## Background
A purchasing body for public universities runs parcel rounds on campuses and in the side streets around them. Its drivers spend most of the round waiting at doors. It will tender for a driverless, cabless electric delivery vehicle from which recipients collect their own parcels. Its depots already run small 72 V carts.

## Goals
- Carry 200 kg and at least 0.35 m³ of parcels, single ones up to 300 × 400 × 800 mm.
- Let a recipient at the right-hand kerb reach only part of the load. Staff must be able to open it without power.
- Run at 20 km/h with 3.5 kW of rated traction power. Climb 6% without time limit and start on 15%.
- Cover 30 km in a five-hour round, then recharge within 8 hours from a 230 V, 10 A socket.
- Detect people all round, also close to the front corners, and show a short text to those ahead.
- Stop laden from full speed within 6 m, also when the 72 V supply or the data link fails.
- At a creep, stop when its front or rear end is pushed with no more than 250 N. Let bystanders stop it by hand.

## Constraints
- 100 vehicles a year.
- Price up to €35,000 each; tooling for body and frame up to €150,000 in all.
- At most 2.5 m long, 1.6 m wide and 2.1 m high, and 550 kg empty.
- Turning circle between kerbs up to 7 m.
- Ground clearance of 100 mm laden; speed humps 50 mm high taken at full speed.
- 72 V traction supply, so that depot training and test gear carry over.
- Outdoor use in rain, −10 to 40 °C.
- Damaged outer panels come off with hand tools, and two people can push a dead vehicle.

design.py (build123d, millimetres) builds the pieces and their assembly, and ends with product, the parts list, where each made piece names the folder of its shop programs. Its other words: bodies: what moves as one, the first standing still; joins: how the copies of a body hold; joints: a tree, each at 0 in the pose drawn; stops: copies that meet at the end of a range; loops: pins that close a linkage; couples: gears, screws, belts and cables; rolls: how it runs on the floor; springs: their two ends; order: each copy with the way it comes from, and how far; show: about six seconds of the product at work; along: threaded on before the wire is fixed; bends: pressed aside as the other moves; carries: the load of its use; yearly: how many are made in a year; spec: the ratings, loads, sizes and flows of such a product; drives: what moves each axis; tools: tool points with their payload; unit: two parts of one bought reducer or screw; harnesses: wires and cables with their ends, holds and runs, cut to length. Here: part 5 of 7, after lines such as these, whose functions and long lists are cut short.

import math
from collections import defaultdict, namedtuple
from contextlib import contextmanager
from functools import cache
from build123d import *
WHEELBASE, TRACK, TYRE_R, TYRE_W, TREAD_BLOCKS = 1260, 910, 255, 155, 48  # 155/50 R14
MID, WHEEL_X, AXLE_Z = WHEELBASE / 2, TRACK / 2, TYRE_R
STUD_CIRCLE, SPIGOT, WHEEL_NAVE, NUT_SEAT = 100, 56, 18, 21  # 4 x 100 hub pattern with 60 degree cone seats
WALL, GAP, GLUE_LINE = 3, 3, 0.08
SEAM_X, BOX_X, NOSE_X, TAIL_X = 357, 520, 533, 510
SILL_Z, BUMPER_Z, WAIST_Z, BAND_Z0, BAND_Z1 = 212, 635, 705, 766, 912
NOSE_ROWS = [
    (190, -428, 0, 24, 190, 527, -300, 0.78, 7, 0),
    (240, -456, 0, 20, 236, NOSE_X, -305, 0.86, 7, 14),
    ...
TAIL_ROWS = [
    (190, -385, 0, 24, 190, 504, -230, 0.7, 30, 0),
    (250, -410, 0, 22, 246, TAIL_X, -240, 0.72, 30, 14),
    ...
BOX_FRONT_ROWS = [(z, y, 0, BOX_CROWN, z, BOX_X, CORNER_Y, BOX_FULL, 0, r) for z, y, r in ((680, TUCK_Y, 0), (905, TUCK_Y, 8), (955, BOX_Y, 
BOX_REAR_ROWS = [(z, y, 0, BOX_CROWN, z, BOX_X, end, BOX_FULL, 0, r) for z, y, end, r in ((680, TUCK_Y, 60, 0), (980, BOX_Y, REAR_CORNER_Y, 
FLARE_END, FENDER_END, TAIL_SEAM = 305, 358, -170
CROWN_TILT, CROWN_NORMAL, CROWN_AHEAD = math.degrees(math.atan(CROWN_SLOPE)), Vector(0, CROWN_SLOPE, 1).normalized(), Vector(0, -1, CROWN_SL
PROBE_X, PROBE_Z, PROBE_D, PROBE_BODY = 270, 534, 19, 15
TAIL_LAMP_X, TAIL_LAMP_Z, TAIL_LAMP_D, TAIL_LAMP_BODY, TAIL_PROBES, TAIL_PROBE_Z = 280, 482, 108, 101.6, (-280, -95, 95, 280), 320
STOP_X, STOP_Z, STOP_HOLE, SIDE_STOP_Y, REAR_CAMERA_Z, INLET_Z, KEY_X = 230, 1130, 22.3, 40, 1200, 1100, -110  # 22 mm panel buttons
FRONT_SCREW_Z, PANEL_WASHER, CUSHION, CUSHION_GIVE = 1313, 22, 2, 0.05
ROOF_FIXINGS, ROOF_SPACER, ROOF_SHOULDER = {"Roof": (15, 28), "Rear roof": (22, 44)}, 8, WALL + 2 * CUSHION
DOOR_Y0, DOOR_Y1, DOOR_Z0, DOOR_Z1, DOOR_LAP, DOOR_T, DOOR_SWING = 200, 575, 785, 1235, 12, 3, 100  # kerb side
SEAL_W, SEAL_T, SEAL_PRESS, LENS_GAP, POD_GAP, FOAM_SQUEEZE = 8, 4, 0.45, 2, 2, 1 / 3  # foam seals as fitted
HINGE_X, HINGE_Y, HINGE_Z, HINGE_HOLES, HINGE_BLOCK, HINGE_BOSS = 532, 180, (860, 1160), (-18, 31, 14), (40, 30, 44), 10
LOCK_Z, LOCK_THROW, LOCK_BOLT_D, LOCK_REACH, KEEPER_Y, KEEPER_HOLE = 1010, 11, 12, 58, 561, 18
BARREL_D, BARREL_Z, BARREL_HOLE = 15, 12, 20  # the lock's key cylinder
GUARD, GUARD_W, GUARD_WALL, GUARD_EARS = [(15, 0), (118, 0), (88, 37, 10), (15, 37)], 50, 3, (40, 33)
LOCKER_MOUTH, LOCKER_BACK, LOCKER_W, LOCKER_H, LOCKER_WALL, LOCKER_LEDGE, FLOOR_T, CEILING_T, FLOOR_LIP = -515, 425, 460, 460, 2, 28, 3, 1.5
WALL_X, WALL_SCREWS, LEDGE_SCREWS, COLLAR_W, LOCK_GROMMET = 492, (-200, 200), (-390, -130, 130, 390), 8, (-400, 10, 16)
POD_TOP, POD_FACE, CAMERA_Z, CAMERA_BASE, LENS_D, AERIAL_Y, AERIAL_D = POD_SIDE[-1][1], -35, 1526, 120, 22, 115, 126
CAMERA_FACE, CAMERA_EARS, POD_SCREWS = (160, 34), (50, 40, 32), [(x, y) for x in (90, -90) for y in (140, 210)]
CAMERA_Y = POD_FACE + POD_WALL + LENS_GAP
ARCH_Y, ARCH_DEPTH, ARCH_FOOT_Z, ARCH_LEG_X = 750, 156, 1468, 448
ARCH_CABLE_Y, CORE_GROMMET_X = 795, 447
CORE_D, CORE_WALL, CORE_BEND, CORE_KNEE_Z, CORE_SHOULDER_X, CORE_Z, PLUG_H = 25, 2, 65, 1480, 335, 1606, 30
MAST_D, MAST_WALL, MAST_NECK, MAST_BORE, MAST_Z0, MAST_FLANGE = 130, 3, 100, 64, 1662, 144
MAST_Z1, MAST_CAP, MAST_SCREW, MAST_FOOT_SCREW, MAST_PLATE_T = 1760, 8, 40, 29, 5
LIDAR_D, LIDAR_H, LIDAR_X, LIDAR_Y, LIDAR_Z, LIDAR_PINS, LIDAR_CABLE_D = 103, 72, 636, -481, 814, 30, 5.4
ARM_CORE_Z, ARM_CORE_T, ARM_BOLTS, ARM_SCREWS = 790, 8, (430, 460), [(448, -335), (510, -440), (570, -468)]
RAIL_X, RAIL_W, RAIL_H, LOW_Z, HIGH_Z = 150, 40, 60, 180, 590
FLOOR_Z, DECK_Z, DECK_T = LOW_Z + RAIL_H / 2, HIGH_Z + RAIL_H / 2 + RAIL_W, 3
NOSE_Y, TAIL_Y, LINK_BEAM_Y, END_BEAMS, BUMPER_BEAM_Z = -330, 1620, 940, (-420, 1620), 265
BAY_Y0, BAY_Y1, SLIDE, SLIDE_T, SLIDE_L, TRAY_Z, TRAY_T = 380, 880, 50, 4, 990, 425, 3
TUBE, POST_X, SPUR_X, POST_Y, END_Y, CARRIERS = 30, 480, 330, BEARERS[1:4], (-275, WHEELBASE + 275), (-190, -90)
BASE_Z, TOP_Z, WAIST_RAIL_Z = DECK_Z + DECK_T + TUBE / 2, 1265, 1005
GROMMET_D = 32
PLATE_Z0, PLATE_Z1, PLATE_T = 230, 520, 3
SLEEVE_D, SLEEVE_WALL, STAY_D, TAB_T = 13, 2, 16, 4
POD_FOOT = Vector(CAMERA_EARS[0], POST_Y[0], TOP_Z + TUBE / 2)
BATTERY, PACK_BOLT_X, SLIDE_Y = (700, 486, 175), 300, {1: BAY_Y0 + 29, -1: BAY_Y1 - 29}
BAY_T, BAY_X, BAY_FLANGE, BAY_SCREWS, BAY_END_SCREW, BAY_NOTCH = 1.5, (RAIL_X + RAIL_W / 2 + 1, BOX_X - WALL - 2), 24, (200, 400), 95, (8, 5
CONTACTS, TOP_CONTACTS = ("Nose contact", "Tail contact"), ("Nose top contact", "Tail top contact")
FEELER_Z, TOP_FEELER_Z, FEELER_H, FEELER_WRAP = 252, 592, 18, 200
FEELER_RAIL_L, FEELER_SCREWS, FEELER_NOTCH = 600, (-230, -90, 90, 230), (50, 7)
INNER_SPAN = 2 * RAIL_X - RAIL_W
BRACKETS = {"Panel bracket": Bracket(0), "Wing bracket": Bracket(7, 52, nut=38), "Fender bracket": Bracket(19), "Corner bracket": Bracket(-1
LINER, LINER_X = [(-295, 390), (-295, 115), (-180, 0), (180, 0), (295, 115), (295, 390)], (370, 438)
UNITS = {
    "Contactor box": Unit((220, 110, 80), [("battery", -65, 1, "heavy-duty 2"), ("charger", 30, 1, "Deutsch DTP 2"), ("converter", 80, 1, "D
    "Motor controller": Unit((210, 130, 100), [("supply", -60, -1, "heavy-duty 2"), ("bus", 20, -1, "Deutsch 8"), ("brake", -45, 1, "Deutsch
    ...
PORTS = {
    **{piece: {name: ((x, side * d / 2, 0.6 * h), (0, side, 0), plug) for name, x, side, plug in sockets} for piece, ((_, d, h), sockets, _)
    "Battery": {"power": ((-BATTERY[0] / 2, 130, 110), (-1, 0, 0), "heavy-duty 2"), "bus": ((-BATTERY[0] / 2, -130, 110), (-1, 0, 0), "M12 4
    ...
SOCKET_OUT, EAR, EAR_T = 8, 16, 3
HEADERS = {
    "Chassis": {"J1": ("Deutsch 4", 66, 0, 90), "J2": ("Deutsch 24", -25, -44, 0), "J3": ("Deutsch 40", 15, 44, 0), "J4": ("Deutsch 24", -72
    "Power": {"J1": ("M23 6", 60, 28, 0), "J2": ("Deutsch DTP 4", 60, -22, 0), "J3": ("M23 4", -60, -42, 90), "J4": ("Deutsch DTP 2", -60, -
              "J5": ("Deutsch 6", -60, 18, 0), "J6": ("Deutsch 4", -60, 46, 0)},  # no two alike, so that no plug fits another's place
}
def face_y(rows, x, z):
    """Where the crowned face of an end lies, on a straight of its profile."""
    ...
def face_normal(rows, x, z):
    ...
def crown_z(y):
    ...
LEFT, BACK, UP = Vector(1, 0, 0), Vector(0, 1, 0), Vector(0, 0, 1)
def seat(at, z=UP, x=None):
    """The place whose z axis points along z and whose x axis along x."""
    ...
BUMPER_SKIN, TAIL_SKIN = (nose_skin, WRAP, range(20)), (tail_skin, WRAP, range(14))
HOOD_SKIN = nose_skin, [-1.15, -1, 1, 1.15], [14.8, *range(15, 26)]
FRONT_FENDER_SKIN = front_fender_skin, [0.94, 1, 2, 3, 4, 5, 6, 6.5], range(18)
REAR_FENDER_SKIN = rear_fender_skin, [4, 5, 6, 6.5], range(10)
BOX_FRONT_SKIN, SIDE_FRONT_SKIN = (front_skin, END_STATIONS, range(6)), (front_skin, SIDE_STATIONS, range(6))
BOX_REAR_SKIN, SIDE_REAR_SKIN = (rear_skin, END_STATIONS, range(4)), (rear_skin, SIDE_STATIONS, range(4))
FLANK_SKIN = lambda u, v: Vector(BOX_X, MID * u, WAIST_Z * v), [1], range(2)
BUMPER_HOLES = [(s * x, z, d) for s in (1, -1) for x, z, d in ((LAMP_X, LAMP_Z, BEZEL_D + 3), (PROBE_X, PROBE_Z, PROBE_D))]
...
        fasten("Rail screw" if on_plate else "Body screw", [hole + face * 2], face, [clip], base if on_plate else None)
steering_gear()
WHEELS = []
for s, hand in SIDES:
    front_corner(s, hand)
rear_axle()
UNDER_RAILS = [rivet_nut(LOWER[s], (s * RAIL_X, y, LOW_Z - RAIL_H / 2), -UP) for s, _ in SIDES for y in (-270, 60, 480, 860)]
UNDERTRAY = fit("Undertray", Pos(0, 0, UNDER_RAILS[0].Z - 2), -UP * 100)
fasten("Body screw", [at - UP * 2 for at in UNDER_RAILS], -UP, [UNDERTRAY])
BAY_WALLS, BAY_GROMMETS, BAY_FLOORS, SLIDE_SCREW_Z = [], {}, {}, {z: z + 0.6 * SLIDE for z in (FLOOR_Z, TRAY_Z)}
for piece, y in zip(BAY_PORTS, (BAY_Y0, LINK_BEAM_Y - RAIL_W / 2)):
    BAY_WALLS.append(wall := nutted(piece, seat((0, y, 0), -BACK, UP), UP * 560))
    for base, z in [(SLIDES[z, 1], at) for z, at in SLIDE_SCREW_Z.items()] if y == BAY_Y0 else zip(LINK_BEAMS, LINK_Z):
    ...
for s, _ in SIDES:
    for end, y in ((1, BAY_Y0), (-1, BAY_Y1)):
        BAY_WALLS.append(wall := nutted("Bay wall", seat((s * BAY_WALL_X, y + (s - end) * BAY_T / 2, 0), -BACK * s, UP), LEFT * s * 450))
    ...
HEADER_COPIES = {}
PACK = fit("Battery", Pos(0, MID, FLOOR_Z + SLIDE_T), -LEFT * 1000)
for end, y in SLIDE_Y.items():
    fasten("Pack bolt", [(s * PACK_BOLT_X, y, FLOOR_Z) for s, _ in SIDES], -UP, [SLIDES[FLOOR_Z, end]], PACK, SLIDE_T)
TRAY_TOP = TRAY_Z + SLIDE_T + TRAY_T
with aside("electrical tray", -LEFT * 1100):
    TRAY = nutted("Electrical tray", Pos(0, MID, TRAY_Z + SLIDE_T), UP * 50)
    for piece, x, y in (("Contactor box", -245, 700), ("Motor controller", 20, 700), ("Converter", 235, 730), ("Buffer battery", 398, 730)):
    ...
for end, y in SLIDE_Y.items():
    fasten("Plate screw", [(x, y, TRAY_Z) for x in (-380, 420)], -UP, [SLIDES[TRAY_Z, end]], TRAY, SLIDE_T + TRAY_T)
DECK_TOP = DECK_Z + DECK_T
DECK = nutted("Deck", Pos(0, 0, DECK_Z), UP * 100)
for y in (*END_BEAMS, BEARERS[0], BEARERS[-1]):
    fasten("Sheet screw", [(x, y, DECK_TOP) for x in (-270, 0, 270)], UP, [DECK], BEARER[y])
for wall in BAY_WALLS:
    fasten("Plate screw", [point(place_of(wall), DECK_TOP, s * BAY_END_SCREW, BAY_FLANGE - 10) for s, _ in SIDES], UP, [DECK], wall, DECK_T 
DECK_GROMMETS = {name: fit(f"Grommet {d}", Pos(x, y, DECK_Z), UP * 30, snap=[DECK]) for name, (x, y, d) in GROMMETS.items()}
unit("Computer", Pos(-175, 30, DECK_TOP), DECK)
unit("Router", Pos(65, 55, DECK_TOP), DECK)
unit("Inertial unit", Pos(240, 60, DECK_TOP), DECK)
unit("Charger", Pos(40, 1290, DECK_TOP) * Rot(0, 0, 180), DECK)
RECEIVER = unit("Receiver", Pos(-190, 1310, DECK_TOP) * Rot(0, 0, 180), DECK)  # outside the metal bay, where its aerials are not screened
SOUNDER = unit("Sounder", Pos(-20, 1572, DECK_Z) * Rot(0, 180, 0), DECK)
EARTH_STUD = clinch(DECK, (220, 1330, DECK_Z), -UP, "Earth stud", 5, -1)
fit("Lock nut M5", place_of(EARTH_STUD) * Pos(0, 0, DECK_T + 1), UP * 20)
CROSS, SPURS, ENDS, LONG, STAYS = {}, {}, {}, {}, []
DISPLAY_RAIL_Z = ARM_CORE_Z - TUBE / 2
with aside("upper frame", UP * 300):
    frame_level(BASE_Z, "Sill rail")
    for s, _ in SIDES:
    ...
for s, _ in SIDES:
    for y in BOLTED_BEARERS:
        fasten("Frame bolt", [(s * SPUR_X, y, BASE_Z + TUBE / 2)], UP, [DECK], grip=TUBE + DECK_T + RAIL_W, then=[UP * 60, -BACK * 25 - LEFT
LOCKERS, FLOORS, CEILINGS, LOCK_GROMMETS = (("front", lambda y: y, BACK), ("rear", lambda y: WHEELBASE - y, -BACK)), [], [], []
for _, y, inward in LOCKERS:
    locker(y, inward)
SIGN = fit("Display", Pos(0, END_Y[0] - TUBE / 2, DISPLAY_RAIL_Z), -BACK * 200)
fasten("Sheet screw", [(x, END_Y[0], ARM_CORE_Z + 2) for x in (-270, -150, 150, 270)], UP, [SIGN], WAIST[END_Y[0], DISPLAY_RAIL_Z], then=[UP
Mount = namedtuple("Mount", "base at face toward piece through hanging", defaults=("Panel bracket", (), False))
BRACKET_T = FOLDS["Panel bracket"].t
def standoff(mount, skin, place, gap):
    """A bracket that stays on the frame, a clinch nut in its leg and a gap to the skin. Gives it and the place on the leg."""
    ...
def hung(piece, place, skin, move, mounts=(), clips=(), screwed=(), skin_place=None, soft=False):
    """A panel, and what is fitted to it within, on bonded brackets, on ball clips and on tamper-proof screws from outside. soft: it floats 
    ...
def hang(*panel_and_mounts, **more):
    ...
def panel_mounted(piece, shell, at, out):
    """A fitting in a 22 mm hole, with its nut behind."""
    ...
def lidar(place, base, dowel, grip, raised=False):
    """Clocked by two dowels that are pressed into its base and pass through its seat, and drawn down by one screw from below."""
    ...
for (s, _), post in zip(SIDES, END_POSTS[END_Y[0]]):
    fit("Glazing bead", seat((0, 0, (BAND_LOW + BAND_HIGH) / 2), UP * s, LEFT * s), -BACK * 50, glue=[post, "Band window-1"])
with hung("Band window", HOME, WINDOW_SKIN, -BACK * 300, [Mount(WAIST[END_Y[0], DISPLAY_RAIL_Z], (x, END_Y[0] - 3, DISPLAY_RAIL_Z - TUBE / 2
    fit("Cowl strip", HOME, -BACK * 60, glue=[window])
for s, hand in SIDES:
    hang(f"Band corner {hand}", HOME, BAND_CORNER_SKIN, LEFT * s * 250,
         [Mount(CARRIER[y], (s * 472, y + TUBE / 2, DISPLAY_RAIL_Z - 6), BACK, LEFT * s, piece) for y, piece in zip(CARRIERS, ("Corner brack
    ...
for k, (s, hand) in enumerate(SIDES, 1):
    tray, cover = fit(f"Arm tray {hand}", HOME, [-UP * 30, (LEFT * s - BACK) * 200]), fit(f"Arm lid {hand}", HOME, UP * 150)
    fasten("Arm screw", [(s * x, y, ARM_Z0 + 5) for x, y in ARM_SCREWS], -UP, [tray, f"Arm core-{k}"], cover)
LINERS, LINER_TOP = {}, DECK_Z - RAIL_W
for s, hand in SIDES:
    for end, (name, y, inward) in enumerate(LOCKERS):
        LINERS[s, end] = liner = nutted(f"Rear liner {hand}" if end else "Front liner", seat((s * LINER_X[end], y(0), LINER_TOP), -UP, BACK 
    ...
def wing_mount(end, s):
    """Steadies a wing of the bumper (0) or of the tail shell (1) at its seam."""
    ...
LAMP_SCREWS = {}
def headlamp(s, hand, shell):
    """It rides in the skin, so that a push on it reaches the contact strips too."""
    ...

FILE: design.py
# Nothing hard joins these two skins to the frame: each hangs on its two contact strips and two sponge pads, so that a push on it opens the stop loop.
# Strips and bezels are bonded with polyurethane on primed faces, in the jig that the skin is trimmed in.
for end, (piece, place, skin, rows, holes) in enumerate((("Bumper", HOME, BUMPER_SKIN, NOSE_ROWS, BUMPER_HOLES), ("Tail shell", TAIL, TAIL_SKIN, TAIL_ROWS, TAIL_HOLES))):
    fore, beams, rails = heading(place, -BACK), (BUMPER_BEAMS[end], BEARER[END_BEAMS[end]]), []
    under_beams = [Vector(0, place_of(beam).position.Y, place_of(beam).position.Z - RAIL_W / 2 - BAY_T) for beam in beams]
    with hung(piece, place, skin, fore * 400, [wing_mount(end, s) for s, _ in SIDES], soft=True) as shell:
        for x, z, d in holes:
            if fitting := {PROBE_D: "Probe", TAIL_LAMP_D: "Tail lamp"}.get(d):
                square = place * seat((x, face_y(rows, x, z), z), face_normal(rows, x, z))
                mount = fit(f"{fitting} mount", square * Pos(0, 0, -WALL), fore * 30, snap=[shell])
                fit(fitting, square, heading(square, UP) * 60, press=[mount])
        for s, hand in SIDES * (not end):
            headlamp(s, hand, shell)
        for strip, z, under, leg in zip((CONTACTS[end], TOP_CONTACTS[end]), (FEELER_Z, TOP_FEELER_Z), under_beams, (UP, -UP)):
            corner = under + fore * (RAIL_W / 2 + BAY_T) + UP * BAY_T * (leg.Z < 0)
            feeler = fit(strip, seat((0, corner.Y, z), UP, heading(place, LEFT)), -fore * FEELER_WRAP, glue=[shell])
            rails.append(fit("Strip rail", seat(corner, leg, fore), -fore * 60, glue=[feeler]))
    for rail, beam, under, way_out in zip(rails, beams, under_beams, ((), (-UP * 80, -fore * 45, -UP * 520))):
        fasten("Sheet screw", [under + LEFT * x for x in FEELER_SCREWS], -UP, [rail], beam, hole=7, then=way_out)
hang("Hood", HOME, HOOD_SKIN, -BACK * 300, [Mount(DECK, (x, END_BEAMS[0], DECK_TOP), UP, face_normal(NOSE_ROWS, x, WAIST_Z), "Hood bracket") for x in (-215, -70, 70, 215)])
for s, hand in SIDES:
    out = LEFT * s
    wing_nuts = [point(place, -BRACKETS["Wing bracket"].nut, 0, 0) for place in PLACES["Wing bracket"] if place.position.X * s > 0]
    for head in LAMP_SCREWS[s] + wing_nuts:  # a key reaches the screws of the headlamp and of the bumper's wing from the wheel arch
        drill(LINERS[s, 0], head, BACK, 8, 100)
    for end, (name, y, inward) in enumerate(LOCKERS):
        liner = LINERS[s, end]
        mounts = [Mount(liner, (s * 481, y(at), LINER_TOP - 2), -UP, out - inward * splay[end]) for at, splay in ((-60, (0.02, 0.075)), (40, (0.01, 0.04)), (157, (0, 0.01)))]
        hang(f"Fender {name} {hand}", (HOME, TAIL)[end], (FRONT_FENDER_SKIN, REAR_FENDER_SKIN)[end], out * 300, [*mounts, Mount(liner, (s * 481, y(LINER[-1][0]), 290), inward, out, "Fender bracket")])
for axle, out, turning in WHEELS:
    with aside(turning, out * 300):
        wheel = fit("Wheel", axle * Pos(0, 0, WHEEL_X), out * 50, turning)
        fit("Tyre", axle * Pos(0, 0, WHEEL_X), out * 200, turning, press=[wheel])  # levered over the rim, and seated by its air
    step([copy("Wheel nut", axle * Pos(x, y, DISC_FACE + WHEEL_NAVE), turning) for x, y in STUDS], out * 60)


def bay_mounts(s, y, inward):
    return [Mount(SLIDES[TRAY_Z, round(inward.Y)], (s * POST_X, y(SLIDE_Y[1]), TRAY_Z), -UP, LEFT * s), Mount(LONG[BASE_Z, s], (s * POST_X, y(560), DECK_Z), -UP, LEFT * s, through=[DECK])]


# One screw from below frees each skirt: the fuses lie behind the front one, the buffer battery behind the rear one.
for (_, y, inward), edge in zip(LOCKERS, (FENDER_END + GAP, MID + GAP / 2)):
    foot = Mount(SLIDES[FLOOR_Z, round(inward.Y)], (POST_X, y(SLIDE_Y[1]), FLOOR_Z - BAY_T), -UP, LEFT, through=[BAY_FLOORS[1]], hanging=True)
    hang("Skirt", seat((BOX_X - WALL, edge, 0), LEFT), FLANK_SKIN, LEFT * 200, [foot], bay_mounts(1, y, inward), skin_place=HOME)
hang("Battery hatch", seat((-BOX_X, 0, 0), LEFT), FLANK_SKIN, -LEFT * 100, screwed=[standoff(mount, FLANK_SKIN, TAIL, CUSHION) for _, y, inward in LOCKERS for mount in bay_mounts(-1, y, inward)])


def side_panel(end, s):
    """On the kerb side it is screwed from its locker, and clamped by the hinges; on the left it is clipped, and screwed from its end's bay."""
    (name, y, inward), out = LOCKERS[end], LEFT * s
    middle, outer = ([Mount(POSTS[s, post], Vector(s * POST_X, post, z) + face * (TUBE / 2 + LOCKER_WALL), face, out, through=[f"{wall}-{end + 1}"]) for z in HINGE_Z]
                     for wall, post, face in (("Divider", MID, -inward), ("Bulkhead", y(POST_Y[0]), inward)))
    mounts = [Mount(LONG[TOP_Z, s], (s * POST_X, y(-10), TOP_Z - TUBE / 2), -UP, out), *([Mount(outer[0].base, (POST_X, y(POST_Y[0] - TUBE / 2), LOCK_Z), -inward, out)] if s > 0 else middle)]
    with hung(f"Side {name} {dict(SIDES)[s]}", (HOME, TAIL)[end], (SIDE_FRONT_SKIN, SIDE_REAR_SKIN)[end], out * 300, mounts, (middle + outer) * (s > 0)) as shell:
        fit(f"{name.title()} strip", (HOME, TAIL)[end] * Pos(s * inward.Y * SEAM_X, 0), -out * 20, glue=[shell])
        if not end:
            fit("Side strip", seat((0, MID, 0), UP, out), BACK * 20, glue=[shell])
        if s < 0:
            fit("Locker collar", seat((-WALL_X, y(0), LOCK_Z), out, inward), LEFT * 100, glue=[shell])
        if not end:
            panel_mounted("Stop button", shell, Vector(s * BOX_X, SIDE_STOP_Y, STOP_Z), out)


def door(name, y, inward):
    """A kerb-side door; y gives its places from those of the front one, and inward points from its hinges to its lock."""
    body, bolt, shell = f"{name} door", f"{name} bolt", f"Side {name} right-1"
    on_post, on_door, apart = HINGE_HOLES
    lock_seat = seat((-POST_X, y(MID - TUBE / 2 - LOCKER_WALL), LOCK_Z), -inward)
    keyhole = point(lock_seat, POST_X - BOX_X + WALL, 0, BARREL_Z)
    drill(shell, keyhole + LEFT, -LEFT, BARREL_HOLE, WALL + 2)
    fit("Barrel grommet", seat(keyhole, -LEFT), -LEFT * 30, snap=[shell])
    step([lock := copy("Lock", lock_seat), plunger := copy("Lock bolt", lock_seat, bolt)], LEFT * 35, -inward * 60, -LEFT * 250)
    divider = lock.replace("Lock", "Divider")
    fasten("Sheet screw", [point(lock_seat, 0, z, 3) for z in (24, -24)], -inward, [lock, divider], POSTS[-1, MID], then=[-inward * 60, -LEFT * 250])
    guard = fit("Lock cover", lock_seat, [-inward * 80, -LEFT * 250])
    fasten("Plate screw", [point(lock_seat, GUARD_EARS[0], side * GUARD_EARS[1], GUARD_WALL) for side in (1, -1)], -inward, [guard], divider, GUARD_WALL + LOCKER_WALL, then=[-inward * 60, -LEFT * 250])
    seal = fit("Door seal", seat((-BOX_X, y(0), LOCK_Z), -LEFT, inward), -LEFT * 50, glue=[shell])
    hinges = [seat((-HINGE_X, y(HINGE_Y), z), -LEFT.cross(inward), -LEFT) for z in HINGE_Z]
    bases, grip = [fit("Hinge base", hinge, -LEFT * 50) for hinge in hinges], HINGE_BLOCK[0] + WALL
    for hinge, base, z in zip(hinges, bases, HINGE_Z):
        fasten("Hinge screw", [point(hinge, FIXED_LEAF - grip, on_post, side * apart) for side in (1, -1)], LEFT, [HINGE_BLOCKS[name, z], shell], base, grip, then=[inward * 200, -LEFT * 300])
    with aside(body, -LEFT * 150, aside={plunger: list(inward * LOCK_THROW)}):
        leaf = fit("Door", seat((-BOX_X - SEAL_T, y(0), LOCK_Z), -LEFT, inward), -LEFT * 50, body)
        pull = nutted("Door pull", seat((-BOX_X - SEAL_T - DOOR_T, y(KEEPER_Y), LOCK_Z), -LEFT, inward), -LEFT * 50, body=body)
        keeper = fit("Door keeper", seat((-BOX_X - SEAL_T, y(KEEPER_Y), LOCK_Z), LEFT, inward), LEFT * 50, body)
        drill(keeper, (0.1 - POST_X - (KEEPER_HOLE - LOCK_BOLT_D) / 2, y(KEEPER_Y), LOCK_Z), -inward, KEEPER_HOLE, 3)  # the seal holds its inner edge against the bolt
        for at in (point(place_of(pull), -19, z, 2) for z in (7, -7)):
            clinch(pull, at, -LEFT, "Keeper stud", 5, -1, body)
            for sheet in (leaf, keeper):
                drill(sheet, at, LEFT, CLEARANCE[5], DOOR_T + 6)
            fit("Lock nut M5", seat(at + LEFT * (DOOR_T + 5), LEFT), LEFT * 15, body)
        for hinge in hinges:
            flap = fit("Hinge leaf", hinge, -LEFT * 50, body)
            fasten("Plate screw", [point(hinge, DOOR_LEAF - DOOR_T, on_door, side * apart) for side in (1, -1)], LEFT, [leaf], flap, DOOR_T, body)
    for hinge, base in zip(hinges, bases):
        fit("Hinge pin", hinge * Pos(0, 0, 25 - HINGE_PIN[1]), heading(hinge, UP) * 60, press=[base])
    BENDS.append([seal, leaf])
    joint(bolt, "slide", "frame", lock_seat.position, inward, range=[0, LOCK_THROW])
    joint(body, "hinge", "frame", (-HINGE_X, y(HINGE_Y), LOCK_Z), LEFT.cross(inward), range=[0, DOOR_SWING], after={bolt: LOCK_THROW}, holds_by="hand")
    STOPS.extend([*({"joint": bolt, "at": at, "between": [plunger, lock]} for at in (0, LOCK_THROW)), {"joint": body, "at": DOOR_SWING, "between": [flap, base]}])


for end, s in ((0, -1), (1, -1), (0, 1)):
    side_panel(end, s)
for stay, at, way, kind in STAYS:
    fit(f"{kind} seat", seat(at, way), way * 20, glue=[stay])
with aside("roof", UP * 300):
    ROOF = fit("Roof", HOME, UP * 300)
    fit("Eave strip", HOME, -UP * 200, glue=[ROOF])
for stay, at, way, kind in STAYS:
    fit(f"{kind} seal", seat(at + way * (CUSHION + WALL), way), way * 20)
    fasten(f"{kind} screw", [at + way * ROOF_SHOULDER], way, [ROOF], stay, hole=ROOF_FIXINGS[kind][0])
fit("Pod strip", HOME, UP * 100, glue=[ROOF])
with aside("stereo camera", UP * 100):
    STEREO = fit("Stereo camera", Pos(0, CAMERA_Y, CAMERA_Z), UP * 50)
    fit("Lens gasket", seat((0, CAMERA_Y, CAMERA_Z), -BACK), -BACK * 20, glue=[STEREO])
for (s, _), stay in zip(SIDES, CAMERA_STAYS):
    fasten("Plate screw", [point(place_of(STEREO), *on_side(s, CAMERA_EARS))], UP, [STEREO], stay, EAR_T)
with aside("pod", CROWN_AHEAD * 10, UP * 200):
    POD = fit("Pod", HOME, UP * 100)
    fit("Aerial", Pos(0, AERIAL_Y, POD_TOP), UP * 50, glue=[POD])
fasten("Pod screw", [Vector(x, y, crown_z(y)) - CROWN_NORMAL * (WALL + TAB_T) for x, y in POD_SCREWS], -CROWN_NORMAL, [POD_PLATE, ROOF], POD, then=[-UP * 180, -BACK * 700])
FEET = [fit(f"Arch foot {hand}", HOME, UP * 100, glue=[ROOF]) for _, hand in SIDES]
for (s, _), foot in zip(SIDES, FEET):
    fit(f"Grommet {CORE_D}", Pos(s * CORE_GROMMET_X, ARCH_Y, ARCH_FOOT_Z - WALL), UP * 30, snap=[foot])
FOOT_GROMMET = fit("Grommet 5", Pos(-ARCH_LEG_X, ARCH_CABLE_Y, ARCH_FOOT_Z - WALL), UP * 30, snap=FEET[1:])
drill(FEET[1], place_of(FOOT_GROMMET).position, UP, GROMMET_D, WALL)
with aside("mast", UP * 300):
    CORE = fit("Arch core", Pos(0, ARCH_Y), UP * 50)
    PLUGS = [fit("Core plug", Pos(s * ARCH_LEG_X, ARCH_Y, CORE_FOOT_Z - PLUG_H), -UP * 50, weld=[CORE]) for s, _ in SIDES]
    MAST_PLATE = fit("Mast plate", Pos(0, ARCH_Y, MAST_PLATE_Z), UP * 50, weld=[CORE])
    MAST_BASE = fit("Mast foot", Pos(0, ARCH_Y, MAST_PLATE_Z + MAST_PLATE_T), UP * 50)
    fasten("Foot screw", [(a * MAST_FOOT_SCREW, ARCH_Y + b * MAST_FOOT_SCREW, MAST_PLATE_Z) for a in (1, -1) for b in (1, -1)], -UP, [MAST_PLATE], MAST_BASE)
    MAST, MAST_PORT = fit("Mast", Pos(0, ARCH_Y, MAST_Z0), UP * 50), Vector(0, ARCH_Y + MAST_D / 2, MAST_PORT_Z)
    drill(MAST, MAST_PORT, -BACK, STOP_HOLE, 2 * MAST_WALL)
    FEED_THROUGH = fit("Mast socket", seat(MAST_PORT, BACK), BACK * 40)
    fit("Panel nut", seat(MAST_PORT - BACK * (MAST_WALL + 1.5), -BACK, UP), [-BACK * 25, UP * 100])
for (s, _), plug in zip(SIDES, PLUGS):
    fasten("Arch bolt", [(s * ARCH_LEG_X, ARCH_Y, TOP_Z - TUBE / 2)], -UP, [], plug, TUBE, then=[-UP * 100, LEFT * s * 200])
ARCH_PORT = Vector(-ARCH_LEG_X, ARCH_Y, place_of(CEILINGS[1]).position.Z)
drill(CEILINGS[1], ARCH_PORT, -UP, GROMMET_D, CEILING_T)
fit("Ceiling plug", seat(ARCH_PORT, -UP), [-UP * 50, -LEFT * 200], snap=CEILINGS[1:])
side_panel(1, 1)
ARCH_FRONT = fit("Arch shell", seat((0, ARCH_Y - GLUE_LINE, ARCH_FOOT_Z + GLUE_LINE), -BACK), -BACK * 150, glue=FEET)
fit("Arch shell", seat((0, ARCH_Y + GLUE_LINE, ARCH_FOOT_Z + GLUE_LINE), BACK, -LEFT), BACK * 150, glue=[*FEET, ARCH_FRONT])
with aside("roof lidar", UP * 50):
    CAP = fit("Mast cap", Pos(0, ARCH_Y, MAST_Z1), UP * 50)
    lidar(seat((0, ARCH_Y, MAST_Z1 + MAST_CAP), UP, -BACK), CAP, "Dowel", MAST_CAP - MAST_LID[0][1])
CAP_SCREWS = [(a * MAST_SCREW, ARCH_Y + b * MAST_SCREW, MAST_Z1 + MAST_CAP) for a in (1, -1) for b in (1, -1)]
for head in CAP_SCREWS:
    drill(MAST_BASE, head, -UP, 5, head[2] - MAST_PLATE_Z, True)
fasten("Mast screw", CAP_SCREWS, UP, [CAP])


def box_mounts(end):
    _, y, inward = LOCKERS[end]
    rails = (ENDS[TOP_Z, END_Y[end]], TOP_Z, -UP), (WAIST[END_Y[end], WAIST_RAIL_Z], WAIST_RAIL_Z, UP)
    return [Mount(rail, Vector(s * 285, y(END_Y[0] - 7), z) + face * (TUBE / 2), face, LEFT * s * 0.19 - inward) for s, _ in SIDES for rail, z, face in rails]


# The box's rear opens the charger's bay; its front opens that of the computer, the display and the arms' bolts.
with hung("Box rear", TAIL, BOX_REAR_SKIN, BACK * 300, screwed=[standoff(mount, BOX_REAR_SKIN, TAIL, CUSHION - CUSHION_GIVE) for mount in box_mounts(1)]) as shell:
    for piece, x, z in (("Stop button", STOP_X, STOP_Z), ("Stop button", -STOP_X, STOP_Z), ("Rear camera", 0, REAR_CAMERA_Z), ("Charging inlet", 0, INLET_Z), ("Key switch", KEY_X, INLET_Z)):
        panel_mounted(piece, shell, Vector(x, WHEELBASE - face_y(BOX_REAR_ROWS, x, z), z), heading(TAIL, face_normal(BOX_REAR_ROWS, -x, z)))
TAB_Y = face_y(BOX_FRONT_ROWS, 0, FRONT_SCREW_Z) + WALL + CUSHION
TAB = nutted("Panel tab", seat((0, TAB_Y, TOP_Z - TUBE / 2 - BRACKET_T), UP, -BACK), -BACK * 150)
fasten("Sheet screw", [(x, END_Y[0], TOP_Z - TUBE / 2 - BRACKET_T) for x in (18, -18)], -UP, [TAB], ENDS[TOP_Z, END_Y[0]], hole=7, then=[-BACK * 150])

with hung("Box front", HOME, BOX_FRONT_SKIN, -BACK * 300, clips=box_mounts(0), screwed=[(TAB, seat((0, TAB_Y, FRONT_SCREW_Z), -BACK))]) as shell:
    panel_mounted("Stop button", shell, Vector(-STOP_X, face_y(BOX_FRONT_ROWS, -STOP_X, STOP_Z), STOP_Z), face_normal(BOX_FRONT_ROWS, -STOP_X, STOP_Z))
for name, y, inward in LOCKERS:
    door(name, y, inward)


# ---- Wiring and brake hoses
# 72 V, 100 A fuse, sealed and latched plugs: pack > contactor box > motor controller (50 A) > traction motor. Its encoder and thermistor share a screened 5 V cable;
#   its 72 V parking brake has a cable and 250 V plugs of its own. The box's branches take the charger (14 A, 20 A fuse) and feed the converter (12 A, 20 A fuse).
# 13.8 V, 58 A: converter and buffer battery > power board. All loads together take 54 A, and the buffer gives the rest of the steering's 43 A peak.
#   The brake unit (13 A, 20 A fuse) and the steering (25 A, 50 A fuse) hang on both sources with no relay between.
#   The key switch works the relay that feeds the computer (7.5 A fuse), display, router and lidars (7.5 A) and the chassis board
#   (10 A, and a resettable fuse for each group: lamps, sounder, locks, probes, receiver, stop loop): 16 A in all.
# STOP_LOOP is fed through the five stop buttons, the receiver's stop relay, the two contact strips of each bumper and the watchdog's relay on the chassis board.
#   Without it, by wire alone, and so also when key, relay or board fails: the brake unit applies all four brakes, the contactor drops,
#   the motor controller shuts its gates and lets the parking brake fall in, and the steering shuts its gates once the vehicle has had time to stop.
# DRIVE_LOOP is STOP_LOOP through the charger's interlock contact, which is open while a plug bridges the inlet's pilot pin, live or not.
# Each latch reports a door that is shut and bolted; the chassis board closes the contactor only while both do.
# 230 V: inlet > charger, whose earth is bonded to the deck and frames at a stud of its own.
# CAN 1: chassis board, steering motor, brake unit, computer, display. CAN 2, isolated and with its own ground: chassis board, motor controller, pack.

# The nets on the boards' headers, from pin 1.
POWER_PINS = {"J1": ["GND"] * 3 + ["+12V"] * 3, "J2": ["GND"] * 2 + ["+12V"] * 2, "J3": ["GND"] * 2 + ["STEER_12V"] * 2, "J4": ["GND", "BRAKE_12V"],
              "J5": ["GND"] * 3 + ["DECK_12V", "DECK_12V", "COMPUTER_12V"], "J6": ["GND", "KEY_12V", "KEY_ON", "BODY_12V"]}
AMPS = {"+12V": 58, "STEER_12V": 25, "BRAKE_12V": 13, "COMPUTER_12V": 4.4, "DECK_12V": 5, "BODY_12V": 7}  # without end
BRANCHES = {
    "J2": {**{f"{hand} lamp": [f"{hand.upper()}_12V", f"HEAD_{hand.upper()}", "RING", f"TURN_{hand.upper()}"] for _, hand in SIDES}, "bus": ["CAN1_H", "CAN1_L"], "kerb stop": ["STOP_KERB", "STOP_NOSE"],
           **{f"probe {k}": ["SENSOR_12V", f"ECHO{k}", "GND"] for k in (1, 2)}, "brake": ["STOP_LOOP"], "steering": ["STOP_LOOP"], "bumper": ["STOP_NOSE", "STOP_WATCH"]},
    "J3": {**{f"{hand} lamp": ["TAIL_12V", "TAIL", "BRAKING", "REVERSE", f"TURN_{hand.upper()}"] for _, hand in SIDES}, "sounder": ["TAIL_12V", "HORN"], "left stop": ["STOP_12V", "STOP_LINK"], "right stop": ["STOP_LINK", "STOP_RADIO"],
           "charger": ["STOP_LOOP", "DRIVE_LOOP"], "key": ["KEY_12V", "KEY_ON"], **{f"probe {k}": ["SENSOR_12V", f"ECHO{k}", "GND"] for k in (3, 4, 5, 6)},
           "receiver": ["SENSOR_12V", "REMOTE", "GND", "STOP_RADIO", "STOP_TAIL"], "bumper": ["STOP_TAIL", "STOP_KERB"]},
    "J4": {**{f"lock {k}": ["LOCK_12V", f"LOCK{k}", f"DOOR{k}", "GND"] for k in (1, 2)}, "coil": ["DRIVE_LOOP", "COIL"], "controller": ["DRIVE_LOOP", "GND"],
           "blanked": [None] * 9, "bus": ["CAN2_H", "CAN2_L", "CAN2_0V"]},
}
CHASSIS_PINS = {"J1": POWER_PINS["J6"], **{ref: sum(branches.values(), []) for ref, branches in BRANCHES.items()}}
# The free lengths of each harness, where it does not run straight from tie to tie.
FREE_LENGTHS = {
    "Drive supply": [225],
    "Converter supply": [115, 155],
    "Converter output": [285],
    "Buffer": [220],
    "Board supply": [170],
    "Pack": [540],
    "Motor": [56, 190, 315],
    "Encoder": [115, 260, 385],
    "Parking brake": [130, 180, 335],
    "Charge": [112, 155, 149, 135, 337],
    "Mains": [190, 455],
    "Earth": [95],
    "Steering supply": [250, 100, 240],
    "Brake supply": [260, 100, 165, 190],
    "Deck supply": [310, 80, 110, 165, 305, 315, 245],
    "Nose": [240, 72, 110, 61, 310, 375, 245, 175, 195, 300, 345, 125, 180, 255, 505, 140, 145, 205, 335, 140, 180, 205, 335, 180, 345, 125, 180, 255],
    "Tail": [355, 110, 150, 85, 80, 35, 170, 195, 180, 295, 235, 250, 145, 120, 195, 330, 195, 265, 235, 225, 195, 265, 235, 290, 285],
    "Tray": [49, 155, 325, 185, 180, 315, 125, 280, 45, 415, 135, 285, 45],
    "Network": [180],
    "Inertial": [140, 170],
    "Left lidar": [385, 265],
    "Right lidar": [385, 265],
    "Roof lidar": [95],
    "Mast": [180, 235, 255, 415, 135, 335, 180],
    "Stereo camera": [210, 385, 140, 415],
    "Aerial": [240, 405, 135, 470],
    "Rear camera": [460, 250, 435, 140, 380],
    "Left front brake": [480],
    "Left rear brake": [210, 152, 240, 165, 165, 165, 480],
    "Right front brake": [480],
    "Right rear brake": [210, 152, 240, 165, 165, 165, 480],
}
Hold = namedtuple("Hold", "at along how on", defaults=(None, None))  # without more, a loose breakout
HARNESSES, TIE_PITCH = [], 145


def tie(bar, at, along):
    return Hold(tuple(at), tuple(along), "tie", bar)


def bridge(sheet, at, along, face, lift):
    """A tie through two holes in a sheet."""
    for side in (1, -1):
        drill(sheet, Vector(at) + along.cross(face) * side * 6, -face, 5, DECK_T)
    return tie(sheet, Vector(at) + face * lift, along)


def ties(bar, first, last):
    """Evenly spaced along a bar."""
    way = Vector(last) - Vector(first)
    count = math.ceil(way.length / TIE_PITCH)
    return [tie(bar, Vector(first) + way * (k / count), way.normalized()) for k in range(count + 1)]


def on_rail(side, y0, y1, z, lift):
    """Ties along the inner face of an upper rail."""
    return ties(UPPER[side], *((side * (INNER_SPAN / 2 - lift), y, z) for y in (y0, y1)))


def through(grommet_copy):
    return Hold(tuple(point(place_of(grommet_copy), 0, 0, DECK_T / 2)), tuple(heading(place_of(grommet_copy), UP)), "by", grommet_copy)


def end_on(name, at, out, by, **more):
    place = place_of(name)
    return {"on": name, "by": by, "at": list(point(place, *at)), "out": list(heading(place, out)), "row": list(heading(place * seat(at, out), LEFT)), **more}


def plug(name, port="link", **more):
    at, out, kind = PORTS[piece_of(name)][port]
    return end_on(name, Vector(at) + Vector(out) * SOCKET_OUT, out, kind, **more)


def header(board_, ref, **more):
    return end_on(HEADER_COPIES[board_, ref], UP * HEADER_H, UP, HEADERS[board_][ref][0], **more)


def first_pin(ref, branch):
    names = list(BRANCHES[ref])
    return 1 + sum(len(BRANCHES[ref][name]) for name in names[:names.index(branch)])


def wires(a, b, nets, size, amps, first=1, pins=None, onto=1):
    """Wires from pins of the end a to those of b in turn."""
    colours = {"GND": "black", "0V": "black", "12V": "red", "72V": "orange", "PHASE": "orange", "STOP": "yellow", "ECHO": "white"}
    return [[net, f"{a}.{pins[k] if pins else first + k}", f"{b}.{onto + k}", f"{size} {next((c for key, c in colours.items() if key in net), 'blue')}", amps] for k, net in enumerate(nets)]


def cable(kind, d, a, b, nets=(), amps=0.1, first=1, colours=("white", "brown", "green", "yellow", "grey", "pink", "blue", "red")):
    cores = {"cores": [[net, str(first + k), str(k + 1), colours[k], amps] for k, net in enumerate(nets)]} if nets else {"amps": amps}
    return {"kind": kind, "d": d, "from": a, "to": b, **cores}


def can_bus(ref, stations, kind, d):
    """From station to station, in at its first pins and on from the next."""
    nets = BRANCHES[ref]["bus"]
    return [cable(kind, d, a, b, nets, first=len(nets) + 1 if k else first_pin(ref, "bus")) for k, (a, b) in enumerate(zip(stations, stations[1:]))]


def harness(name, after, ends, runs, wires=(), cables=(), cover=None):
    """A run lists ends, holds and the points that the fitter leads it through."""
    holds, lengths, laid = {}, iter(FREE_LENGTHS.get(name, ())), []
    for run in runs:
        via = []
        for stop, then in zip(run, [*run[1:], None]):
            held = isinstance(stop, Hold)
            via.append(holds.setdefault(stop, f"t{len(holds) + 1}") if held else stop)
            if held and isinstance(then, Hold) and stop[1:] == then[1:]:  # straight on
                via.append(round(math.dist(stop.at, then.at)) + 1)
            elif then and isinstance(via[-1], str):
                via.append(next(lengths, 0))
        laid.append({"via": via, "cover": cover} if cover else via)
    HARNESSES.append({"name": name, "after": after, "ends": ends, "runs": laid, "wires": list(wires), "cables": list(cables),
                      "holds": {key: {"at": list(h.at), "along": list(h.along), **({h.how: h.on} if h.how else {})} for h, key in holds.items()}})


def pair(name, after, a, b, way, nets, size, amps, cover="sleeve"):
    harness(name, after, {"a": a, "b": b}, [["a", *way, "b"]], wires("a", "b", nets, size, amps), cover=cover)


def lead(name, after, a, b, way, kind, d, *more, **named):
    harness(name, after, {"a": a, "b": b}, [["a", *way, "b"]], cables=[cable(kind, d, "a", "b", *more, **named)])


CONTACTOR, CONTROLLER, CONVERTER, CHARGER, COMPUTER, ROUTER, INERTIAL = (f"{piece}-1" for piece in ("Contactor box", "Motor controller", "Converter", "Charger", "Computer", "Router", "Inertial unit"))
ON_BENCH, TRAY_IN, FRAME_ON = FUSE_CAP, "@electrical tray", SIGN


def on_tray(x, y, lift=4):
    return bridge(TRAY, (x, y, TRAY_TOP), LEFT, UP, lift)


def out_of_bay(loom):
    return through(BAY_GROMMETS[loom])


def on_deck(x, y, lift=3):
    return bridge(DECK, (x, y, DECK_TOP), LEFT, UP, lift)


# On the electrical tray
pair("Drive supply", ON_BENCH, plug(CONTACTOR, "drive", amps=100), plug(CONTROLLER, "supply", amps=100), [(-110, 505, 486)], ("0V", "DRIVE_72V"), "25 mm2 flex", 50, "orange braid")
pair("Converter supply", ON_BENCH, plug(CONTACTOR, "converter"), plug(CONVERTER, "in"), [on_tray(x, 818, 5) for x in (-80, 20, 120)] + [(200, 850, 470)], ("0V", "BRANCH_72V"), "AWG12", 12, "orange braid")
pair("Converter output", ON_BENCH, header("Power", "J1"), plug(CONVERTER, "out"), [(370, 530, 592), (305, 555, 560), (245, 565, 505)], POWER_PINS["J1"], "AWG12 silicone", round(AMPS["+12V"] / 3, 1))
pair("Buffer", ON_BENCH, header("Power", "J2"), plug("Buffer battery-1", "poles"), [(425, 480, 548), (440, 530, 520), (405, 575, 494)], POWER_PINS["J2"], "AWG12 silicone", 22)
pair("Board supply", ON_BENCH, header("Power", "J6"), header("Chassis", "J1"), [(220, 507, 540)], POWER_PINS["J6"], "AWG16 silicone", AMPS["BODY_12V"])

# Traction and charging
pair("Pack", TRAY_IN, plug(PACK, "power", amps=100), plug(CONTACTOR, "battery", amps=100, exit=list(UP)), [(-492, 775, 402), (-480, 790, 530), (-395, 798, 605), (-322, 799, 565)], ("0V", "PACK_72V"), "25 mm2 flex", 62, "orange conduit 20")
pair("Motor", TRAY_IN, plug(CONTROLLER, "phases"), plug("Motor stator-1", "phases"), [out_of_bay("motor"), *on_rail(1, 1075, 1200, 575, 9), (105, 1345, 497)], ("PHASE_U", "PHASE_V", "PHASE_W"), "16 mm2 flex", 47, "orange braid")
lead("Encoder", TRAY_IN, plug(CONTROLLER, "encoder"), plug("Motor stator-1", "encoder"), [out_of_bay("encoder"), *on_rail(-1, 1090, 1190, 586, 4), (-45, 1325, 500)],
     "6x0.25 screened robot cable", 6.1, ("ENCODER_5V", "ENCODER_0V", "SINE", "COSINE", "HOT_A", "HOT_B"))
lead("Parking brake", TRAY_IN, plug(CONTROLLER, "brake"), plug("Motor stator-1", "brake"), [out_of_bay("parking"), *on_rail(-1, 1040, 1175, 574, 4), (-63, 1295, 495)],
     "2x0.75 robot cable", 5.6, ("PARK_A", "PARK_B"), 0.4)
pair("Charge", CHARGER, plug(CHARGER, "out"), plug(CONTACTOR, "charger", keyed="by colour"),
     [(90, 1445, 700), through(DECK_GROMMETS["charge"]), (100, 1440, 610), *on_rail(1, 1362, 1060, 608, 6), out_of_bay("charge"),
      bridge(DECK, (20, 845, DECK_Z), LEFT, -UP, 6), (-80, 848, 565), (-170, 850, 510)],
     ("0V", "CHARGE_72V"), "AWG12", 14, "orange conduit 9")
lead("Mains", FRAME_ON, plug("Charging inlet-1"), plug(CHARGER, "mains"), [(0, 1500, 1070), tie(WAIST[END_Y[1], WAIST_RAIL_Z], (90, 1516, WAIST_RAIL_Z), LEFT), (160, 1500, 920), (30, 1470, 740)],
     "4x1.0 mains cable", 7.5, ("L", "N", "PILOT", "PE"), 5, colours=("brown", "blue", "black", "green-yellow"))
harness("Earth", CHARGER, {"a": end_on(CHARGER, (-UNITS["Charger"].size[0] / 2, 0, 25), -LEFT, "spade 6.3"), "b": end_on(EARTH_STUD, UP * DECK_T, -BACK, "ring M5", row=list(UP))},
        [["a", (200, 1292, 682), "b"]], [["PE", "a.1", "b.1", "1.5 mm2 green-yellow"]])

# Steering, brake and deck each have a loom of their own
pair("Steering supply", TRAY_IN, header("Power", "J3"), plug("Steering motor-1", "power"), [(240, 432, 582), (160, 425, 535), out_of_bay("steering"), *on_rail(1, 300, 75, 570, 6), (65, -30, 530)],
     POWER_PINS["J3"], "AWG12 silicone", AMPS["STEER_12V"] / 2, "braid")
pair("Brake supply", TRAY_IN, header("Power", "J4"), plug(BRAKE_UNIT, "power"),
     [(235, 465, 548), (150, 448, 540), out_of_bay("brake"), *on_rail(1, 290, -45, 590, 5), (118, -125, 565), *ties(UPRIGHTS[1][1], *((INNER_SPAN / 2 - 5, UPRIGHT_Y[1], z) for z in (500, 400))), (128, -190, 325), (125, -230, 295)],
     POWER_PINS["J4"], "AWG12 silicone", AMPS["BRAKE_12V"], "braid")


def deck_supply():
    above = tie(CARRIER[CARRIERS[0]], (20, CARRIERS[0] - 20, DISPLAY_RAIL_Z), LEFT)
    ends = {"board": header("Power", "J5"), "computer": plug(COMPUTER, "power", keyed="by its keyway"), "router": plug(ROUTER, "power"), "display": plug(SIGN, "power")}
    runs = [["board", (225, 488, 540), (135, 470, 545), (100, 435, 595), out_of_bay("deck"), *on_rail(1, 310, -175, 610, 5), (100, -220, 615), through(DECK_GROMMETS["supply"]), (85, -225, 740), above],
            [above, (-80, -225, 745), (-155, -150, 720), "computer"], [above, (-25, -210, 740), (20, -170, 715), (90, -90, 700), "router"], [above, (-25, -212, 815), (50, -205, 860), "display"]]
    feeds = ("router", 2.8), ("display", 2.2), ("computer", AMPS["COMPUTER_12V"])
    harness("Deck supply", FRAME_ON, ends, runs, [w for k, (unit_, amps) in enumerate(feeds) for w in wires("board", unit_, POWER_PINS["J5"][k::3], "AWG16 silicone", amps, pins=(k + 1, k + 4))], cover="braid")


def from_chassis(ref, branch, amps, size="AWG20", onto=1):
    return wires("board", branch, BRANCHES[ref][branch], size, amps, first_pin(ref, branch), onto=onto)


def in_series(ref, stations, *links):
    """The stop loop runs from the board through some buttons or contact strips in turn, and back."""
    (feed, back), pin = BRANCHES[ref][stations[0]], first_pin(ref, stations[0])
    hops = [("board", pin, stations[0], 1, feed), *((a, 2, b, 1, net) for a, b, net in zip(stations, stations[1:], links)), ("board", pin + 1, stations[-1], 2, back)]
    return [w for a, first, b, onto, net in hops for w in wires(a, b, [net], "AWG20", 0.6, first, onto=onto)]


def nose_harness():
    trunk, front = on_rail(-1, 315, -175, 595, 6), on_rail(-1, -270, -345, 605, 3)
    middle, last, above = trunk[2], trunk[-1], Hold((-95, -228, 720), (0, 0, 1))
    waist = ties(WAIST[END_Y[0], WAIST_RAIL_Z], *((x, END_Y[0] + 17, WAIST_RAIL_Z) for x in (40, 230)))
    posts = {s: ties(END_POSTS[END_Y[0]][s < 0], *((s * (SPUR_X - 17), END_Y[0], z) for z in (1060, 1200))) for s, _ in SIDES}
    to_side = {s: [(s * 295, -255, 1020), *posts[s], (s * 305, -235, 1255), (s * 312, -195, 1286), *ties(SPURS[TOP_Z, s, END_Y[0]], *((s * SPUR_X, y, TOP_Z + 17) for y in (-150, -60))), (s * 350, 0, 1270), (s * 385, 40, 1170)] for s, _ in SIDES}
    ends = {"board": header("Chassis", "J2", keyed="by its keyway"), "steering": plug("Steering motor-1", "bus"), "brake": plug(BRAKE_UNIT, "bus"), "computer": plug(COMPUTER, "bus"), "display": plug(SIGN, "bus"), "kerb stop": plug("Stop button-1"),
            "street stop": plug("Stop button-2"), "front stop": plug("Stop button-5", keyed="by the length of its branch"),
            "bumper": plug("Nose contact-1"), "top strip": plug("Nose top contact-1", keyed="by the length of its branch")}
    down = [bridge(LAMP_PLATES[-1], (-190, NOSE_Y - PLATE_T, z), UP, -BACK, 3) for z in (470, 390)]
    runs = [["board", (20, 438, 555), (-70, 425, 582), out_of_bay("nose"), *trunk, through(DECK_GROMMETS["nose"]), above], [middle, (-20, -40, 500), "steering"], [last, (-115, -245, 500), (-118, -235, 335), "brake"],
            [above, (-150, -225, 760), (-195, -170, 720), "computer"], [above, (-95, -225, 835), "display"], [last, *front],
            [front[-1], (-122, -380, 570), (-165, -355, 525), *down, (-140, -365, 335), (-15, -425, 345), "bumper"],
            [above, (-140, -235, 830), tie(WAIST[END_Y[0], WAIST_RAIL_Z], (-230, END_Y[0] + 17, WAIST_RAIL_Z), -LEFT), *to_side[-1], "kerb stop"]]
    loose = in_series("J2", ("kerb stop", "front stop", "street stop"), "STOP_FRONT", "STOP_STREET") + from_chassis("J2", "brake", 0.02, onto=5) + in_series("J2", ("bumper", "top strip"), "STOP_NOSE_TOP") + from_chassis("J2", "steering", 0.02, onto=5)
    for k, (s, hand) in enumerate(SIDES, 1):
        ends |= {f"{hand} lamp": plug(f"Headlamp-{k}"), f"probe {k}": plug(f"Probe-{k}")}
        runs += [[last, (s * 100, -255, 550), (s * 160, -272, 470), (s * 190, -300, 425), *(bridge(LAMP_PLATES[s], (s * x, NOSE_Y, 420), LEFT, BACK, 3) for x in (240, 310)), (s * 380, -310, 395), f"{hand} lamp"],
                 [front[-1], (-120 + 15 * s, -380, 632), *(bridge(DECK, (x, -360, DECK_Z), LEFT, -UP, 2) for x in ((-30, 110, 250) if s > 0 else (-250,))), (s * 305, -365, 590), (s * 275, -385, 538), f"probe {k}"]]
        loose += from_chassis("J2", f"{hand} lamp", 1.8) + from_chassis("J2", f"probe {k}", 0.03, "AWG22")
    runs += [[down[0], (-160, -365, 435), (-70, -420, 450), (-8, -450, 495), "top strip"], [posts[-1][0], (-270, -225, 1125), "front stop"], [above, (-50, -235, 830), *waist, *to_side[1], "street stop"]]
    harness("Nose", FRAME_ON, ends, runs, loose, can_bus("J2", ("board", "steering", "brake", "computer", "display"), "2x0.34 twisted pair", 3.6), "braid")


def tail_harness():
    fork, above, post = Hold((-85, 1430, 600), (0, 1, 0)), Hold((-92, 1470, 695), (0, 0, 1)), ties(END_POSTS[END_Y[1]][1], *((-SPUR_X, END_Y[1] - 19, z) for z in (800, 1070)))
    rail = ties(ENDS[TOP_Z, END_Y[1]], *((x, END_Y[1] - 18, TOP_Z) for x in (-180, 110)))
    ends = {"board": header("Chassis", "J3"), "left stop": plug("Stop button-3"), "right stop": plug("Stop button-4"), "key": plug("Key switch-1"), "charger": plug(CHARGER, "interlock"), "sounder": plug(SOUNDER),
            "receiver": plug(RECEIVER), "bumper": plug("Tail contact-1"), "top strip": plug("Tail top contact-1", keyed="by the length of its branch")}
    runs = [["board", (70, 535, 555), (-60, 570, 590), *on_rail(-1, 680, 820, 603, 7), out_of_bay("tail"), *on_rail(-1, 1060, 1362, 603, 7), fork, through(DECK_GROMMETS["tail"]), above, (-140, 1478, 720), on_deck(-230, 1485, 4), *post, (-270, 1480, 1125), "right stop"],
            [post[-1], (-290, 1510, 1220), *rail, (215, 1480, 1190), "left stop"], [rail[0], (-120, 1500, 1220), (-110, 1510, 1120), "key"], [above, (-70, 1440, 735), "charger"], [fork, (-40, 1470, 625), "sounder"],
            [above, (-130, 1445, 735), (-185, 1405, 695), "receiver"]]
    loose = [w for branch in ("left stop", "right stop", "key", "charger", "sounder", "receiver") for w in from_chassis("J3", branch, 0.6)] + in_series("J3", ("bumper", "top strip"), "STOP_TAIL_TOP")
    for (s, hand), lamp, outer, inner in zip(SIDES, (2, 1), (3, 6), (4, 5)):
        hub = tie(TAIL_HANGERS[s], (s * RAIL_X, TAIL_Y - RAIL_W - 4, 490), UP)
        ends |= {f"{hand} lamp": plug(f"Tail lamp-{lamp}"), **{f"probe {k}": plug(f"Probe-{k}", keyed="by the length of its branch") for k in (outer, inner)}}
        runs += [[fork, (s * 100, 1530, 560), hub, (s * 200, 1570, 445), (s * 270, 1580, 475), f"{hand} lamp"], [hub, (s * 200, 1570, 380), (s * 275, 1585, 325), f"probe {outer}"], [hub, (s * 110, 1565, 380), (s * 95, 1590, 325), f"probe {inner}"]]
        loose += from_chassis("J3", f"{hand} lamp", 0.6) + [w for k in (outer, inner) for w in from_chassis("J3", f"probe {k}", 0.03, "AWG22")]
    runs += [[hub, (-90, 1610, 410), (-15, 1660, 350), "bumper"], [hub, (-110, 1580, 450), (-50, 1620, 455), (-6, 1650, 495), "top strip"]]
    harness("Tail", FRAME_ON, ends, runs, loose, cover="braid")


def tray_harness():
    fork, (first, middle, last) = Hold((-10, 485, 535), (-1, -0.3, 0)), (on_tray(x, 470, 5) for x in (-110, -215, -320))
    ends = {"board": header("Chassis", "J4", keyed="by its keyway"), "controller": plug(CONTROLLER, "bus"), "pack": plug(PACK, "bus"), "coil": plug(CONTACTOR, "coil")}
    runs = [["board", fork, first, middle, last, (-400, 475, 470), (-462, 490, 400), (-445, 500, 330), "pack"], [fork, (-40, 515, 540), (10, 555, 520), "controller"], [middle, (-260, 560, 470), "coil"]]
    loose = from_chassis("J4", "coil", 0.4) + from_chassis("J4", "controller", 0.02, onto=7)
    for k, (face, port) in enumerate(zip((-BACK, BACK), LOCK_GROMMETS), 1):  # between the two dividers, out of the parcels' way
        up, into = through(DECK_GROMMETS[f"lock {k}"]), through(port)
        ends[f"lock {k}"] = plug(f"Lock-{k}", keyed="each in its own compartment")
        runs.append([last, (-385, 510, 475), (-410, up.at[1], 560), up, tie(POSTS[-1, MID], (TUBE / 2 + 3 - POST_X, MID + face.Y * 7, 735 + 15 * k), UP), (into.at[0] - 15, MID - face.Y * 4, into.at[2] - 50), into, f"lock {k}"])
        loose += from_chassis("J4", f"lock {k}", 1, "AWG22")
    harness("Tray", FRAME_ON, ends, runs, loose, can_bus("J4", ("board", "controller", "pack"), "3x0.34 twisted CAN cable", 4), "braid")


deck_supply()
nose_harness()
tail_harness()
tray_harness()


def down_from_roof(s, lane, shift=0):
    """Along a spur rail and down an end post; lane is the cable's place across their faces."""
    x = s * SPUR_X + lane
    return [*ties(SPURS[TOP_Z, s, END_Y[0]], *((x, y + shift, TOP_Z - 18) for y in (-25, -170))), *ties(END_POSTS[END_Y[0]][s < 0], *((x, END_Y[0] + 18, z + shift) for z in (1170, 950)))]


def on_pod_post(s):
    return tie(POD_POSTS[s < 0], on_side(s, POD_FOOT) + CROWN_NORMAL * 85 + CROWN_AHEAD * 18, CROWN_NORMAL)


def on_cant(y0, y1, lane):
    return ties(LONG[TOP_Z, -1], *((lane - POST_X, y, TOP_Z + 18) for y in (y0, y1)))


# Sensors and network
LIDAR_LEAD = "Cat6 lidar cable with supply pairs", LIDAR_CABLE_D
lead("Network", FRAME_ON, plug(COMPUTER, "net"), plug(ROUTER, "net"), [(-44, -115, 698)], "Cat6", 5)
lead("Inertial", FRAME_ON, plug(COMPUTER, "inertial", keyed="B-coded"), plug(INERTIAL, "data"), [on_deck(x, -165) for x in (-40, 60, 160)], "4x0.25 screened cable", 5, ("INS_12V", "GND", "INS_TX", "INS_RX"), 0.3)
for k, (s, hand) in enumerate(SIDES, 1):
    toward = Vector(-1, s * 0.6).normalized()
    way = [*(on_side(s, at) for at in ((550, -428, 812), (505, -375, 804), (462, -280, 804), (430, -218, 808))), *ties(CARRIER[CARRIERS[0]], *((x, CARRIERS[0], ARM_CORE_Z + 3) for x in (s * 365, 80 + s * 160)))]
    lead(f"{hand.title()} lidar", f"Lidar-{k}", end_on(f"Lidar-{k}", toward * (LIDAR_D / 2) + UP * 4, toward, "lead"), plug(ROUTER, hand, keyed="by colour"), [*way, (80 + s * 100, -165, 795), (80 + s * 55, -135, 745)], *LIDAR_LEAD, amps=0.7)
lead("Roof lidar", "@roof lidar", end_on("Lidar-3", (-LIDAR_D / 2, 0, 4), -LEFT, "lead"), plug(FEED_THROUGH, "lidar", exit=list(UP)), [], *LIDAR_LEAD, amps=0.7)
lead("Mast", "@mast", plug(FEED_THROUGH, exit=list(-UP)), plug(ROUTER, "roof", keyed="by colour"),
     [(-5, 770, 1620), *ties(CORE, *((x, ARCH_Y + CORE_D / 2 + 3, CORE_Z) for x in (-100, -290))), (-400, 775, 1540),
      through(FOOT_GROMMET), (-ARCH_LEG_X, ARCH_CABLE_Y, 1420), (-478, 765, 1320), *on_cant(690, 320, 8), (-400, 220, 1295), (-380, 130, 1295), (-368, 70, 1255), (-345, 20, 1238), *down_from_roof(-1, 0),
      (-270, -160, 820), *ties(CARRIER[CARRIERS[1]], *((x, CARRIERS[1] - 18, DISPLAY_RAIL_Z) for x in (-150, -10))), (60, -110, 725)], *LIDAR_LEAD, amps=0.7)
lead("Stereo camera", "@stereo camera", plug(STEREO), plug(COMPUTER, "stereo"), [(0, 58, 1495), on_pod_post(-1), (-120, 95, 1290), (-290, 60, 1245), *down_from_roof(-1, 9, 20), (-280, -230, 770), (-235, -160, 712)], "USB cable", 4.5, amps=0.5)
lead("Aerial", "@pod", plug("Aerial-1", exit=list(-BACK), after="Aerial-1"), plug(INERTIAL, "aerial"), [(5, 72, 1520), on_pod_post(1), (120, 95, 1290), (290, 60, 1245), *down_from_roof(1, 0), (285, -230, 750), (260, -100, 690)], "coax RG174", 2.8)
